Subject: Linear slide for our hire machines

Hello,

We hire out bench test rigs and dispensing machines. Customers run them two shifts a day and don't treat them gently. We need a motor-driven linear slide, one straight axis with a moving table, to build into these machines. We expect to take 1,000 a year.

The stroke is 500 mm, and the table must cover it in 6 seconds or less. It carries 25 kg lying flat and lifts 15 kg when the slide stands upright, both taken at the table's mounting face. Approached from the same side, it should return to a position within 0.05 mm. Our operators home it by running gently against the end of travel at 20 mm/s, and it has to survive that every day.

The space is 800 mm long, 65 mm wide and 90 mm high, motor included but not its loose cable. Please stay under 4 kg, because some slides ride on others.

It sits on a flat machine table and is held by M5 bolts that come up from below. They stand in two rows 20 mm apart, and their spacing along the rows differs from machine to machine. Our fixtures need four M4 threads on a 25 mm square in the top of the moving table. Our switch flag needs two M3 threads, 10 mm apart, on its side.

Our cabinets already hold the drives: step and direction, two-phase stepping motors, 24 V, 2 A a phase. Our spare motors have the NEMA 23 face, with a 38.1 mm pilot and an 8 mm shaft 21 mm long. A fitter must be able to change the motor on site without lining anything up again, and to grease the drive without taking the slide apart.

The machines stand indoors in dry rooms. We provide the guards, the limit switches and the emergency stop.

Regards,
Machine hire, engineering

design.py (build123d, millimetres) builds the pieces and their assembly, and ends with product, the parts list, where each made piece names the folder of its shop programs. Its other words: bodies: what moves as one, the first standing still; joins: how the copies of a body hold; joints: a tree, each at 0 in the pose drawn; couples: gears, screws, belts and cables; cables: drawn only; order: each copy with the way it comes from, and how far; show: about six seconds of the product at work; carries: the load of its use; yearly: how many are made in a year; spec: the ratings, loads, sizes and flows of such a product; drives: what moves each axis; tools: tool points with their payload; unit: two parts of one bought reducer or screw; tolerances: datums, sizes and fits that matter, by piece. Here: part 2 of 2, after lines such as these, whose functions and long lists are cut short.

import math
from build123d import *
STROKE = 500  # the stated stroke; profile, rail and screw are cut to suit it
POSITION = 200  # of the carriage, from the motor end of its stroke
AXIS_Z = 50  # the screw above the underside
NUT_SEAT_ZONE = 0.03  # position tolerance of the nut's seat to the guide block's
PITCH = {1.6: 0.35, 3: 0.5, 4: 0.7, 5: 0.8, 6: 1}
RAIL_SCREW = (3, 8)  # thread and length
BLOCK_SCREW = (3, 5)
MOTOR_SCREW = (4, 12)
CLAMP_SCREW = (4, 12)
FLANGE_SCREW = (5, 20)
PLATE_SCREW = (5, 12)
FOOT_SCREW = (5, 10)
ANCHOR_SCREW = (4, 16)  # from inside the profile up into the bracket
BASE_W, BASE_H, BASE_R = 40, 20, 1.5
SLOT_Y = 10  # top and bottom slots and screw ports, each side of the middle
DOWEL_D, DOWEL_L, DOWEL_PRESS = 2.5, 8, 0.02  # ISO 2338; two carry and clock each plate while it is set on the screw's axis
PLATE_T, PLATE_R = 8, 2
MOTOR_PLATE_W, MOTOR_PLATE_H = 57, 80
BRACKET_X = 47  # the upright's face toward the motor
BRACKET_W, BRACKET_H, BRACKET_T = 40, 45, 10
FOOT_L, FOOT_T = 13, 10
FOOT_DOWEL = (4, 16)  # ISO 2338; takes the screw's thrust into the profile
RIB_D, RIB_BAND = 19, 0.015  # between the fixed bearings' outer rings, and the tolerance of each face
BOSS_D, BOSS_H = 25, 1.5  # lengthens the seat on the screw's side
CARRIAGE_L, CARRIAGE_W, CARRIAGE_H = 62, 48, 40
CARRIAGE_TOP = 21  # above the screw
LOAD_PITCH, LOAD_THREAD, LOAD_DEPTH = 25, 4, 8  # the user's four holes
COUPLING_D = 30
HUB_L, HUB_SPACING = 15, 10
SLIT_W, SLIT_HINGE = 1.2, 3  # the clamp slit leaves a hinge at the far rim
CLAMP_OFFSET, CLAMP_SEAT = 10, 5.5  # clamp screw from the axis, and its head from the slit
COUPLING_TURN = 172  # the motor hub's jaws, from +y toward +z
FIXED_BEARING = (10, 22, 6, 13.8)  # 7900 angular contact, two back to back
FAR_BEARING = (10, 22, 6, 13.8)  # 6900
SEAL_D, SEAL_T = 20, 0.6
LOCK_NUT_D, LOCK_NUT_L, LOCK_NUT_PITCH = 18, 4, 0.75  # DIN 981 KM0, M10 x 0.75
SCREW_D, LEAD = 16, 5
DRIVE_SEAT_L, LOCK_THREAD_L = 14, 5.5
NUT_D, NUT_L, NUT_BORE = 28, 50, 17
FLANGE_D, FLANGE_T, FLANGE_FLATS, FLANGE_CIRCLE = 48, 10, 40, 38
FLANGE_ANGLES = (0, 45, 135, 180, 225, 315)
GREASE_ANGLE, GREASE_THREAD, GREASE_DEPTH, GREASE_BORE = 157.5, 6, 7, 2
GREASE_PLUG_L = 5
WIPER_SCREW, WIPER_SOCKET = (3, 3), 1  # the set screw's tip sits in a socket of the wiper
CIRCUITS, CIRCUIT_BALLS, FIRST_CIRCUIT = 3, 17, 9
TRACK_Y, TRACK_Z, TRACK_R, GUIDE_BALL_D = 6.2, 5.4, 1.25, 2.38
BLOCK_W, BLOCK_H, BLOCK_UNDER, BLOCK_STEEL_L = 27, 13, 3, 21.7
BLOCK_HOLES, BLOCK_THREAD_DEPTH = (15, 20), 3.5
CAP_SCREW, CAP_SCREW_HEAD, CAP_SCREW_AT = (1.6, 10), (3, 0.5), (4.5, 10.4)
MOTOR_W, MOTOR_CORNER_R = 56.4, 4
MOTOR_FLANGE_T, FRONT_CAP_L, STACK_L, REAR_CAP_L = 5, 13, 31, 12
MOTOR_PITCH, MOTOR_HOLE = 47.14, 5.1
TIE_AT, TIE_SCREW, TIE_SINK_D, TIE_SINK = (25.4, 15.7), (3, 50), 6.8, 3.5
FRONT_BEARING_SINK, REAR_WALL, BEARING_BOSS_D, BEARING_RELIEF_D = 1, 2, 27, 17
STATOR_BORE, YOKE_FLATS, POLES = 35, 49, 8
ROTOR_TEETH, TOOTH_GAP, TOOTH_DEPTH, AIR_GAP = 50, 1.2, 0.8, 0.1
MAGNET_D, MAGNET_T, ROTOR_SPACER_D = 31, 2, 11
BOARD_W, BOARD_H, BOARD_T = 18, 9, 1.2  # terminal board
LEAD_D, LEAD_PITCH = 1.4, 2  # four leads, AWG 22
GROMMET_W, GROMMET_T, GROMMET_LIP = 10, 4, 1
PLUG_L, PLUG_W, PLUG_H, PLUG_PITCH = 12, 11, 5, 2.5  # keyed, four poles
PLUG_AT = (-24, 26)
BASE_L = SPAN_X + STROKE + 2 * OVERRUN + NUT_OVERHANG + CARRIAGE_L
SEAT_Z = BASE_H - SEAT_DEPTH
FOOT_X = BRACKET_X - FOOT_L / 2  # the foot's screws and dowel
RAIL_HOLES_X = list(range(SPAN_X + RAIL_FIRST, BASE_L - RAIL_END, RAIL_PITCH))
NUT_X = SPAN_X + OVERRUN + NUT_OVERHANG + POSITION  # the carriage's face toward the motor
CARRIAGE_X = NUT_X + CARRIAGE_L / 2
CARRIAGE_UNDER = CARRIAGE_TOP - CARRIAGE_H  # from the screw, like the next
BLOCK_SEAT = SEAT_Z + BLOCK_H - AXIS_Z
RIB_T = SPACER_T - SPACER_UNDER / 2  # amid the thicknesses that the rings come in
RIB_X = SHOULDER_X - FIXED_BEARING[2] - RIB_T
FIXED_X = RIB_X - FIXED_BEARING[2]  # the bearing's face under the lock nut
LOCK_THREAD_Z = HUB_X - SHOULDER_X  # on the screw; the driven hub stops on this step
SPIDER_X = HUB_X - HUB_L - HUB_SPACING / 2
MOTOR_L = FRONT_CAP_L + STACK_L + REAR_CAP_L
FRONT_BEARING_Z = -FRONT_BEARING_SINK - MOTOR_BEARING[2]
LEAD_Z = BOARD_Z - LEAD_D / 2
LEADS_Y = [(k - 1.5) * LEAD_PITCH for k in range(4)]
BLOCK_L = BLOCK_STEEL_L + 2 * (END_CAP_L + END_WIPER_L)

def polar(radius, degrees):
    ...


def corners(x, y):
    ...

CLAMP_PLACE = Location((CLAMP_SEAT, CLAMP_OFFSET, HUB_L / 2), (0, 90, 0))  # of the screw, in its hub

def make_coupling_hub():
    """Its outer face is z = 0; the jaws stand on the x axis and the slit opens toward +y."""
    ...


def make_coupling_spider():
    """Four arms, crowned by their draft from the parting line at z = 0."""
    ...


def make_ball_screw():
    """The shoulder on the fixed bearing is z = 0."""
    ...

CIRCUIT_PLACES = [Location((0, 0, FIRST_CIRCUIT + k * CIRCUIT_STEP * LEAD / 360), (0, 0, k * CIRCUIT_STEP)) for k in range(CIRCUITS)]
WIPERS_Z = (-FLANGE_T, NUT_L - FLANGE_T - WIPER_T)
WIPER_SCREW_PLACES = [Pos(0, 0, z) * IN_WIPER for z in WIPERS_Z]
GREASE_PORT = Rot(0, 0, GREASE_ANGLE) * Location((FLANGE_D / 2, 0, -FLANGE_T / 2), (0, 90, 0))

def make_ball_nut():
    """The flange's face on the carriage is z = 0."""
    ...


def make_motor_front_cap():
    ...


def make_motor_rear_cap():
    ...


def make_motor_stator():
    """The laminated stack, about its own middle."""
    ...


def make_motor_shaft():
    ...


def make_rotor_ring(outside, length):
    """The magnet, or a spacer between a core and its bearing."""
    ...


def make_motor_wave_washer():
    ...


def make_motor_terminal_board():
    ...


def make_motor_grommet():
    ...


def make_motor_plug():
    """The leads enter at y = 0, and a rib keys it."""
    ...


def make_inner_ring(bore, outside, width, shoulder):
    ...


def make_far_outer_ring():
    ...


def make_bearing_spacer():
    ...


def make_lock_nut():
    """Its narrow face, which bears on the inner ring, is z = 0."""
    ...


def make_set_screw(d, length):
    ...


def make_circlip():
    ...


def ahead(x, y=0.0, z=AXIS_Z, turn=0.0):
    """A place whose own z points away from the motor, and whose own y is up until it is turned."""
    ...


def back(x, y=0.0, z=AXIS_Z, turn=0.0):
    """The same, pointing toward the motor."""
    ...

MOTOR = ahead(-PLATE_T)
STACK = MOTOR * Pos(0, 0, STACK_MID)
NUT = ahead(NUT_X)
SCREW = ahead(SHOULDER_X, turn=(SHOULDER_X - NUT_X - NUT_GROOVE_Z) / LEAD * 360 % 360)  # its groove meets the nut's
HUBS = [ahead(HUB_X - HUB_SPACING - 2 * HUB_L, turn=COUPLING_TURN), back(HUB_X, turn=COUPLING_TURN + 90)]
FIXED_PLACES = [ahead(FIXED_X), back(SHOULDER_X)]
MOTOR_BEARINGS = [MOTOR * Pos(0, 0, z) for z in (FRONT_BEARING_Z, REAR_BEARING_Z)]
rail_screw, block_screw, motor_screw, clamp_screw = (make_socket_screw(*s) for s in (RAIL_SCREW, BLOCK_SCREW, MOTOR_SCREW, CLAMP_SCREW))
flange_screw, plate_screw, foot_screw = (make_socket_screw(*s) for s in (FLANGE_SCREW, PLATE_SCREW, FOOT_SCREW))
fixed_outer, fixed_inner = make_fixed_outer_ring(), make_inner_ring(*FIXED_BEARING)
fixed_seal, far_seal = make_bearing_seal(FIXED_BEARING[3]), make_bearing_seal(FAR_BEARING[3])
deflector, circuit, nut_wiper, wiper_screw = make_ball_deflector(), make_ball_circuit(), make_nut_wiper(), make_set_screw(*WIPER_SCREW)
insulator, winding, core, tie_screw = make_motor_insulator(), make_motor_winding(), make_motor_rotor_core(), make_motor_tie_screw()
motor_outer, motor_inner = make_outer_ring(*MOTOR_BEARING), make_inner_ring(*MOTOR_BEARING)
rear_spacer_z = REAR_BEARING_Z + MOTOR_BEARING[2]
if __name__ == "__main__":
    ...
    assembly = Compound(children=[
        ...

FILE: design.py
        SCREW * make_ball_screw(),  # Ball screw-1
        NUT * make_ball_nut(),  # Ball nut-1
        *[NUT * place * deflector for place in CIRCUIT_PLACES],  # Ball deflector
        *[NUT * place * circuit for place in CIRCUIT_PLACES],  # Ball circuit
        *[NUT * Pos(0, 0, z) * nut_wiper for z in WIPERS_Z],  # Nut wiper
        *[NUT * place * wiper_screw for place in WIPER_SCREW_PLACES],  # Wiper screw
        NUT * GREASE_PORT * Pos(0, 0, GREASE_PLUG_L - GREASE_DEPTH) * make_set_screw(GREASE_THREAD, GREASE_PLUG_L),  # Grease plug-1
        *[NUT * Location((*polar(FLANGE_CIRCLE / 2, a), -FLANGE_T), (180, 0, 0)) * flange_screw for a in FLANGE_ANGLES],  # Flange screw
        *[place * fixed_outer for place in FIXED_PLACES],  # Fixed bearing outer ring
        *[place * fixed_inner for place in FIXED_PLACES],  # Fixed bearing inner ring
        *[place * fixed_seal for place in FIXED_PLACES],  # Fixed bearing seal
        ahead(RIB_X) * make_bearing_spacer(),  # Bearing spacer-1
        back(FIXED_X) * make_lock_nut(),  # Lock nut-1
        ahead(BASE_L) * make_far_outer_ring(),  # Far bearing outer ring-1
        ahead(BASE_L) * make_inner_ring(*FAR_BEARING),  # Far bearing inner ring-1
        *[ahead(BASE_L + z) * far_seal for z in (0, FAR_BEARING[2] - SEAL_T)],  # Far bearing seal
        ahead(BASE_L + FAR_BEARING[2]) * make_circlip(),  # Circlip-1
        HUBS[0] * make_coupling_hub(),  # Drive hub-1
        HUBS[1] * make_coupling_hub(),  # Driven hub-1
        *[place * CLAMP_PLACE * clamp_screw for place in HUBS],  # Clamp screw
        ahead(SPIDER_X, turn=COUPLING_TURN + 45) * make_coupling_spider(),  # Coupling spider-1
        MOTOR * make_motor_front_cap(),  # Motor front cap-1
        STACK * make_motor_stator(),  # Motor stator-1
        MOTOR * make_motor_rear_cap(),  # Motor rear cap-1
        *[STACK * Rot(a, 0, 0) * insulator for a in (0, 180)],  # Motor insulator
        *[STACK * Rot(0, 0, k * 360 / POLES) * winding for k in range(2)],  # Motor winding
        *[MOTOR * Pos(x, y, -TIE_SINK) * tie_screw for x, y in corners(*TIE_AT)],  # Motor tie screw
        MOTOR * make_motor_terminal_board(),  # Motor terminal board-1
        MOTOR * Pos(0, 0, LEAD_Z) * make_motor_grommet(),  # Motor grommet-1
        MOTOR * Pos(0, 0, REAR_WALL - MOTOR_L) * make_motor_wave_washer(),  # Motor wave washer-1
        *[place * motor_outer for place in MOTOR_BEARINGS],  # Motor bearing outer ring
        *[place * motor_inner for place in MOTOR_BEARINGS],  # Motor bearing inner ring
        MOTOR * Rot(0, 0, COUPLING_TURN) * make_motor_shaft(),  # Motor shaft-1
        *[STACK * place * Pos(0, 0, MAGNET_T / 2) * core for place in (Location(), Rot(180, 0, 180 / ROTOR_TEETH))],  # Motor rotor core
        STACK * Pos(0, 0, -MAGNET_T / 2) * make_rotor_ring(MAGNET_D, MAGNET_T),  # Motor magnet-1
        MOTOR * Pos(0, 0, -FRONT_CAP_L) * make_rotor_ring(ROTOR_SPACER_D, FRONT_CAP_L + FRONT_BEARING_Z),  # Motor front spacer-1
        MOTOR * Pos(0, 0, rear_spacer_z) * make_rotor_ring(ROTOR_SPACER_D, REAR_CAP_L - MOTOR_L - rear_spacer_z),  # Motor rear spacer-1
        *[MOTOR * Location((x / 2, y / 2, -MOTOR_FLANGE_T), (180, 0, 0)) * motor_screw for x, y in corners(MOTOR_PITCH, MOTOR_PITCH)],  # Motor screw
        Pos(*PLUG_AT, 0) * make_motor_plug(),  # Motor plug-1
    ])


# ======== Product ========
HOLDING_TORQUE, RUNNING_TORQUE, SCREW_EFFICIENCY = 0.93, 0.3, 0.9  # N m at rest and at top speed
TOP_RPM, PAYLOAD_KG, UPRIGHT_KG = 1200, 25, 15
TOP_SPEED = TOP_RPM * LEAD / 60
THRUST_PER_TORQUE = 2 * math.pi * SCREW_EFFICIENCY / (LEAD / 1000)
STALL_THRUST = round(HOLDING_TORQUE * THRUST_PER_TORQUE)
STEPPER = "NEMA 23 stepper motor, 56 long, two phases of 2 A and 1.4 ohm, 1.8 degrees, 0.93 N m"
SCREW_SET = "ball screw and nut 16 x 5, rolled C7, ends machined, 7.6 kN"
GUIDE_SET = "profile rail and carriage miniature 12, standard, cut to length, 2.84 kN"
FIXED_SET = "angular contact ball bearing 7900, 10 x 22 x 6, 25 degrees, matched back to back, light preload, C 2.88 kN, C0 1.45 kN"
FAR_SET = "ball bearing 6900-2RS, 10 x 22 x 6"
COUPLING_SET = "jaw coupling D30 x 40, clamp hubs, bores 8 and 8, polyurethane spider"
BLACK_ANODISED, SILVER_ANODISED, MOTOR_BLACK = "#3a3d44 anodised aluminium", "#dfe1e3 anodised aluminium", "#383b42 paint"


def copies(name, count=1):
    return [f"{name}-{k + 1}" for k in range(count)]


def bought(name, material, finish, grams, **more):
    return {"bought": name, "material": material, "finish": finish, "grams": grams, **more}


def socket_screw(size):
    return {"bought": "ISO4762 M{}x{}".format(*size), "finish": "blackened steel"}


def thread(male, d, pitch, start, end):
    return {"male": male, "d": d, "pitch": pitch, "from": list(start), "to": list(end)}


def shank(d, length):
    return thread(True, d, PITCH[d], (0, 0, 0), (0, 0, -length))


def motor_lead(y, colour):
    """From its pad on the terminal board, through the grommet, to its pole of the plug."""
    x, under, pole = LEAD_Z - PLATE_T, AXIS_Z - MOTOR_W / 2 - GROMMET_LIP, PLUG_AT[0] - y * PLUG_PITCH / LEAD_PITCH
    bend = 4 * LEAD_D
    return {"d": LEAD_D, "finish": f"{colour} plastic", "through": [
        ["frame", [x, y, AXIS_Z - YOKE_FLATS / 2 + BOARD_H / 2], [0, 0, -1]], ["frame", [x, y, under], [0, 0, -1]],
        ["frame", [x + bend, y, under - bend], [1, 0, -0.2]], ["frame", [pole, PLUG_AT[1] - bend, PLUG_H / 2], [0, 1, 0]],
        ["frame", [pole, PLUG_AT[1], PLUG_H / 2], [0, 1, 0]]]}


MOTOR_FIXED = ["Motor front cap-1", "Motor stator-1", "Motor rear cap-1", *copies("Motor insulator", 2), *copies("Motor winding", 2), *copies("Motor tie screw", 4),
               "Motor terminal board-1", "Motor grommet-1", "Motor wave washer-1", *copies("Motor bearing outer ring", 2)]
MOTOR_ROTOR = ["Motor shaft-1", *copies("Motor rotor core", 2), "Motor magnet-1", "Motor front spacer-1", "Motor rear spacer-1", *copies("Motor bearing inner ring", 2)]
NUT_PARTS = ["Ball nut-1", *copies("Ball deflector", CIRCUITS), *copies("Ball circuit", CIRCUITS), *copies("Nut wiper", 2), *copies("Wiper screw", 2), "Grease plug-1"]
BLOCK_PARTS = ["Guide block-1", *copies("Guide end cap", 2), "Guide wipers-1", *copies("Guide cap screw", 4), *copies("Guide ball loop", 2), *copies("Guide retainer", 2)]
FIXED_PARTS = [[f"Fixed bearing {part}-{k}" for part in ("outer ring", "inner ring", "seal")] for k in (1, 2)]
HUB_PARTS = ["Drive hub-1", "Driven hub-1"]
HUB_THREAD = thread(False, CLAMP_SCREW[0], PITCH[CLAMP_SCREW[0]], *[(-x, CLAMP_OFFSET, HUB_L / 2) for x in (SLIT_W / 2, math.sqrt(COUPLING_D**2 / 4 - CLAMP_OFFSET**2))])
FROM_MOTOR, FROM_FAR_END, FROM_ABOVE, FROM_BELOW = [-1, 0, 0], [1, 0, 0], [0, 0, 1], [0, 0, -1]
CLAMP_WAYS = [list(Plane(place * CLAMP_PLACE).z_dir) for place in HUBS]

product = {
    "name": "Single-rail ball screw stage, 500 mm stroke",
    "yearly": 1000,
    "pieces": {
        "Base profile": {"folder": "base_profile", "material": "aluminium 6063-T6", "finish": SILVER_ANODISED},
        "Motor plate": {"folder": "motor_plate", "material": "aluminium 6061-T6", "finish": BLACK_ANODISED},
        "End plate": {"folder": "end_plate", "material": "aluminium 6061-T6", "finish": BLACK_ANODISED},
        "Bearing bracket": {"folder": "bearing_bracket", "material": "aluminium 6061-T6", "finish": BLACK_ANODISED},
        "Carriage": {"folder": "carriage", "material": "aluminium 6061-T6", "finish": BLACK_ANODISED},
        "Slot nut": {"folder": "slot_nut", "material": "steel C45", "finish": "blackened steel"},
        **{hub: bought(COUPLING_SET, "aluminium", SILVER_ANODISED, 28, threads=[HUB_THREAD]) for hub in ("Drive hub", "Driven hub")},
        "Coupling spider": bought(COUPLING_SET, "TPU", "#d8343c plastic", 3.6),
        "Ball screw": bought(SCREW_SET, "bearing steel", "bright steel", 785,
                             threads=[thread(True, FIXED_BEARING[0], LOCK_NUT_PITCH, (0, 0, LOCK_THREAD_Z), (0, 0, LOCK_THREAD_Z + LOCK_THREAD_L))]),
        "Ball nut": bought(SCREW_SET, "case-hardened steel", "grey steel", 182, threads=[
            *[thread(False, WIPER_SCREW[0], PITCH[WIPER_SCREW[0]], place.position, (place * Pos(0, 0, WIPER_SOCKET - WIPER_SCREW[1])).position) for place in WIPER_SCREW_PLACES],
            thread(False, GREASE_THREAD, PITCH[GREASE_THREAD], GREASE_PORT.position, (GREASE_PORT * Pos(0, 0, -GREASE_DEPTH)).position)]),
        "Ball deflector": bought(SCREW_SET, "acetal", "orange plastic", 0.7),
        "Ball circuit": bought(SCREW_SET, "bearing steel", "chrome", 2.2),
        "Nut wiper": bought(SCREW_SET, "acetal", "white plastic", 1.2),
        "Wiper screw": bought(SCREW_SET, "steel", "blackened steel", 0.1, threads=[shank(*WIPER_SCREW)]),
        "Grease plug": bought(SCREW_SET, "steel", "blackened steel", 0.9, threads=[shank(GREASE_THREAD, GREASE_PLUG_L)]),
        "Guide rail": bought(GUIDE_SET, "bearing steel", "ground steel", 375),
        "Guide block": bought(GUIDE_SET, "bearing steel", "ground steel", 30, threads=[
            *[thread(False, BLOCK_SCREW[0], PITCH[BLOCK_SCREW[0]], (x / 2, y / 2, BLOCK_H), (x / 2, y / 2, BLOCK_H - BLOCK_THREAD_DEPTH)) for x, y in corners(*BLOCK_HOLES)],
            *[thread(False, CAP_SCREW[0], PITCH[CAP_SCREW[0]], (x, y, CAP_SCREW_AT[1]), (x / 2, y, CAP_SCREW_AT[1])) for x, y in corners(BLOCK_STEEL_L / 2, CAP_SCREW_AT[0])]]),
        "Guide end cap": bought(GUIDE_SET, "acetal", "green plastic", 1.2),
        "Guide wipers": bought(GUIDE_SET, "rubber NBR", "red rubber", 0.7),
        "Guide cap screw": bought(GUIDE_SET, "stainless steel", "stainless steel", 0.15, threads=[shank(*CAP_SCREW)]),
        "Guide ball loop": bought(GUIDE_SET, "bearing steel", "chrome", 1.2),
        "Guide retainer": bought(GUIDE_SET, "stainless steel", "stainless steel", 0.05),
        "Fixed bearing outer ring": bought(FIXED_SET, "bearing steel", "ground steel", 6.5),
        "Fixed bearing inner ring": bought(FIXED_SET, "bearing steel", "ground steel", 3),
        "Fixed bearing seal": bought(FIXED_SET, "rubber NBR", "black rubber", 0.2),
        "Bearing spacer": bought("shim ring 10 x 16 x 1, steel, DIN 988", "steel strip, cold rolled", "steel", 0.96),
        "Lock nut": bought("slotted bearing lock nut DIN 981 KM0, M10 x 0.75, 18 x 4", "steel", "blackened steel", 4.3,
                           threads=[thread(False, FIXED_BEARING[0], LOCK_NUT_PITCH, (0, 0, 0), (0, 0, LOCK_NUT_L))]),
        "Far bearing outer ring": bought(FAR_SET, "bearing steel", "ground steel", 6),
        "Far bearing inner ring": bought(FAR_SET, "bearing steel", "ground steel", 3),
        "Far bearing seal": bought(FAR_SET, "rubber NBR", "black rubber", 0.2),
        "Motor front cap": bought(STEPPER, "die-cast aluminium", MOTOR_BLACK, 62),
        "Motor stator": bought(STEPPER, "laminated steel", "#303339 paint", 270),
        "Motor rear cap": bought(STEPPER, "die-cast aluminium", MOTOR_BLACK, 38,
                                 threads=[thread(False, TIE_SCREW[0], PITCH[TIE_SCREW[0]], (x, y, REAR_CAP_L - MOTOR_L), (x, y, -MOTOR_L)) for x, y in corners(*TIE_AT)]),
        "Motor insulator": bought(STEPPER, "PA6", "white plastic", 3),
        "Motor winding": bought(STEPPER, "copper", "copper", 32),
        "Motor tie screw": bought(STEPPER, "steel", "zinc steel", 3, threads=[shank(*TIE_SCREW)]),
        "Motor terminal board": bought(STEPPER, "FR4", "green plastic", 0.5),
        "Motor grommet": bought(STEPPER, "rubber", "black rubber", 0.3),
        "Motor wave washer": bought(STEPPER, "spring steel", "blackened steel", 0.3),
        "Motor bearing outer ring": bought(STEPPER, "bearing steel", "ground steel", 8),
        "Motor bearing inner ring": bought(STEPPER, "bearing steel", "ground steel", 4),
        "Motor shaft": bought(STEPPER, "stainless steel 303", "ground steel", 29),
        "Motor rotor core": bought(STEPPER, "laminated steel", "grey steel", 81),
        "Motor magnet": bought(STEPPER, "neodymium", "nickel", 10),
        "Motor front spacer": bought(STEPPER, "PA6", "black plastic", 0.3),
        "Motor rear spacer": bought(STEPPER, "PA6", "white plastic", 0.1),
        "Motor plug": bought("crimp plug, four poles at 2.5 mm, keyed, 3 A", "PA6", "white plastic", 0.8),
        "Rail screw": socket_screw(RAIL_SCREW),
        "Block screw": socket_screw(BLOCK_SCREW),
        "Motor screw": socket_screw(MOTOR_SCREW),
        "Clamp screw": socket_screw(CLAMP_SCREW),
        "Flange screw": socket_screw(FLANGE_SCREW),
        "Plate screw": socket_screw(PLATE_SCREW),
        "Foot screw": socket_screw(FOOT_SCREW),
        "Anchor screw": socket_screw(ANCHOR_SCREW),
        "Dowel": {"bought": f"ISO2338 {DOWEL_D}x{DOWEL_L}"},
        "Foot dowel": {"bought": "ISO2338 {}x{}".format(*FOOT_DOWEL)},
        "Circlip": bought("shaft circlip DIN 471 10 x 1, groove 9.6 x 1.1", "spring steel", "blackened spring steel", 0.43),
    },
    "bodies": {
        "frame": ["Base profile-1"],
        "spindle": ["Ball screw-1", *copies("Fixed bearing inner ring", 2), "Bearing spacer-1", "Lock nut-1", "Far bearing inner ring-1", "Circlip-1",
                    *HUB_PARTS, *copies("Clamp screw", 2), "Coupling spider-1", *MOTOR_ROTOR],
        "carriage": ["Carriage-1", *copies("Block screw", 4), *copies("Flange screw", len(FLANGE_ANGLES)), *NUT_PARTS, *BLOCK_PARTS],
    },
    "joins": [
        *[[pin, plate, "press"] for pin, plate in zip(copies("Dowel", 4), ["Motor plate-1"] * 2 + ["End plate-1"] * 2)],
        ["Foot dowel-1", "Bearing bracket-1", "press"],
        ["Drive hub-1", "Motor shaft-1", "clamp"],
        ["Driven hub-1", "Ball screw-1", "clamp"],
        *[["Coupling spider-1", half, "press"] for half in HUB_PARTS],
        ["Circlip-1", "Ball screw-1", "snap"],
    ],
    "joints": [
        {"name": "travel", "type": "slide", "on": "frame", "moves": "carriage", "at": [CARRIAGE_X, 0, SEAT_Z + TRACK_Z], "axis": [1, 0, 0], "range": [-POSITION, STROKE - POSITION]},
        {"name": "screw", "type": "hinge", "on": "frame", "moves": "spindle", "at": [BRACKET_X + BRACKET_T / 2, 0, AXIS_Z], "axis": [1, 0, 0]},
    ],
    "couples": [{"follows": "screw", "drive": "travel", "ratio": -360 / LEAD, "between": ["Ball screw-1", "Ball nut-1"], "unit": True}],
    "drives": [{"joint": "travel", "by": ["Motor stator-1", "Motor shaft-1"], "rated": round(RUNNING_TORQUE * THRUST_PER_TORQUE), "peak": STALL_THRUST,
                "speed": TOP_SPEED, "brake": False}],
    # In use the profile is bolted down by its lower slots, inside the guard of the machine that it serves.
    # The guide block bears 25.5 N m of roll and 13.7 N m of pitch or yaw, and a third of these in service: the upright load on the top face
    # asks 3.1 N m. Work that resists with over 215 N must act at the screw's height, as both end stops do.
    "tools": [{"on": "Carriage-1", "at": [CARRIAGE_X, 0, AXIS_Z + CARRIAGE_TOP], "payload_kg": PAYLOAD_KG}],
    # Supply: one fused extra-low-voltage rail, 24 V 3 A, from the user's cabinet to a step-and-direction chopper driver there, set to 2 A a phase.
    # Motor: phase A on the black and green leads, phase B on the red and blue, AWG 22, from the keyed 3 A plug to the terminal board.
    # The cabinet's stop button cuts the driver's supply. The stage has no brake, encoder, switch or fan: without power it holds 4 kg upright,
    # and for more the machine must have a counterweight or a power-off brake.
    "cables": [motor_lead(y, colour) for y, colour in zip(LEADS_Y, ("black", "green", "red", "blue"))],
    # Seats and pilots put rail, carriage and nut in line; the bracket and both plates are set to the ball screw before they are tightened.
    # All screws go on degreased faces, with medium thread locker: M3 to 1.2 N m, M4 to 3 N m, M5 and the lock nut to 5 N m.
    "order": [
        {"put": ["Base profile-1"]},
        {"put": copies("Slot nut", 2), "from": FROM_MOTOR, "travel": 60},
        {"put": ["Guide rail-1"], "from": FROM_ABOVE, "travel": 20},
        {"put": copies("Rail screw", len(RAIL_HOLES_X)), "from": FROM_ABOVE, "travel": 20},
        {"put": BLOCK_PARTS, "from": FROM_FAR_END, "travel": BASE_L - CARRIAGE_X + BLOCK_L},
        {"put": ["Carriage-1"], "from": FROM_ABOVE, "travel": 20},
        {"put": copies("Block screw", 4), "from": FROM_ABOVE, "travel": 50},
        {"put": ["Ball screw-1", *NUT_PARTS], "from": FROM_MOTOR, "travel": BASE_L - NUT_X + 20},
        {"put": copies("Flange screw", len(FLANGE_ANGLES)), "from": FROM_MOTOR, "travel": 30},
        {"put": FIXED_PARTS[1], "from": FROM_MOTOR, "travel": 40},
        {"put": ["Bearing spacer-1"], "from": FROM_MOTOR, "travel": 35},  # picked to the rib's measured thickness, within 0.005
        {"put": ["Bearing bracket-1"], "from": FROM_MOTOR, "travel": 70},
        {"put": ["Foot dowel-1"], "from": FROM_BELOW, "travel": 35},
        {"put": copies("Foot screw", 2), "from": FROM_ABOVE, "travel": 50},  # left loose, so that the bracket can swivel on its dowel
        {"put": FIXED_PARTS[0], "from": FROM_MOTOR, "travel": 30},
        {"put": ["Lock nut-1"], "from": FROM_MOTOR, "travel": 30},  # a KM0 socket clamps both inner rings and the spacer; a key holds the screw's far end
        {"put": ["Far bearing outer ring-1", "Far bearing inner ring-1", *copies("Far bearing seal", 2)], "from": FROM_FAR_END, "travel": 20},
        {"put": ["Circlip-1"], "from": FROM_FAR_END, "travel": 10},
        {"group": "far end", "steps": [{"put": ["End plate-1"]}, {"put": ["Dowel-3", "Dowel-4"], "from": FROM_MOTOR, "travel": 15}]},
        {"put": ["@far end"], "from": FROM_FAR_END, "travel": 25},
        {"put": ["Plate screw-3", "Plate screw-4"], "from": FROM_FAR_END, "travel": 25},  # with the carriage run to this end, so that the bearing centres the plate
        {"put": ["Anchor screw-1"], "from": FROM_BELOW, "travel": 35},  # the ball screw has squared the bracket: this and the foot screws are tightened now
        {"group": "motor end", "steps": [{"put": ["Motor plate-1"]}, {"put": ["Dowel-1", "Dowel-2"], "from": FROM_FAR_END, "travel": 15}]},
        {"put": ["@motor end"], "from": FROM_MOTOR, "travel": 25},
        {"put": ["Plate screw-1", "Plate screw-2"], "from": FROM_MOTOR, "travel": 25},  # while a setting sleeve on the screw's coupling seat centres the pilot bore
        {"put": [*HUB_PARTS, "Coupling spider-1"], "from": FROM_MOTOR, "travel": 60},
        {"put": ["Clamp screw-2"], "from": CLAMP_WAYS[1], "travel": 25},
        {"put": [*MOTOR_FIXED, *MOTOR_ROTOR], "from": FROM_MOTOR, "travel": 40},
        {"put": copies("Motor screw", 4), "from": FROM_MOTOR, "travel": 70},
        {"put": ["Clamp screw-1"], "from": CLAMP_WAYS[0], "travel": 30},
        {"put": ["Motor plug-1"], "from": [0, 1, 0], "travel": 20},
    ],
    "show": [
        {"move": {"travel": -POSITION}, "seconds": POSITION / TOP_SPEED, "steady": True},
        {"move": {"travel": STROKE - POSITION}, "seconds": STROKE / TOP_SPEED, "steady": True},
    ],
    "tolerances": {
        "Bearing bracket": {"datums": [[0, SLOT_Y, 0], [BRACKET_T + BOSS_H, (BOSS_D + FIXED_BEARING[1]) / 4, AXIS_Z - BASE_H], [FOOT_X - BRACKET_X, 0, FOOT_T / 2]],
                            "features": [{"at": [x - BRACKET_X, (RIB_D + FIXED_BEARING[1]) / 4, AXIS_Z - BASE_H], "place": RIB_BAND} for x in (RIB_X, RIB_X + RIB_T)]},
        "Carriage": {"datums": [[0, 0, BLOCK_SEAT], [0, BLOCK_W / 2, (BLOCK_SEAT + CARRIAGE_UNDER) / 2], [-CARRIAGE_L / 2, 0, (NUT_D / 2 + CARRIAGE_TOP) / 2]],
                     "features": [{"at": [0, 0, 0], "d": NUT_D, "size": "H7", "position": NUT_SEAT_ZONE}]},
    },
    "carries": [{"on": ["Carriage-1"], "newtons": round(PAYLOAD_KG * 9.81)}],
    "spec": {
        "size": [BASE_L + 2 * PLATE_T + MOTOR_L, None, MOTOR_PLATE_H],
        "grams": 3600,
        "volts": 24,
        "mates": [["Motor plate-1", "NEMA 23"], ["Carriage-1", f"holes {LOAD_PITCH}"]],
        "loads": [{"on": "Carriage-1", "newtons": round(UPRIGHT_KG * 9.81), "way": FROM_MOTOR, "at": [CARRIAGE_X, 0, AXIS_Z + CARRIAGE_TOP]},
                  *[{"on": "Ball screw-1", "newtons": STALL_THRUST, "way": way, "at": [NUT_X, 0, AXIS_Z]} for way in (FROM_MOTOR, FROM_FAR_END)]],
    },
}
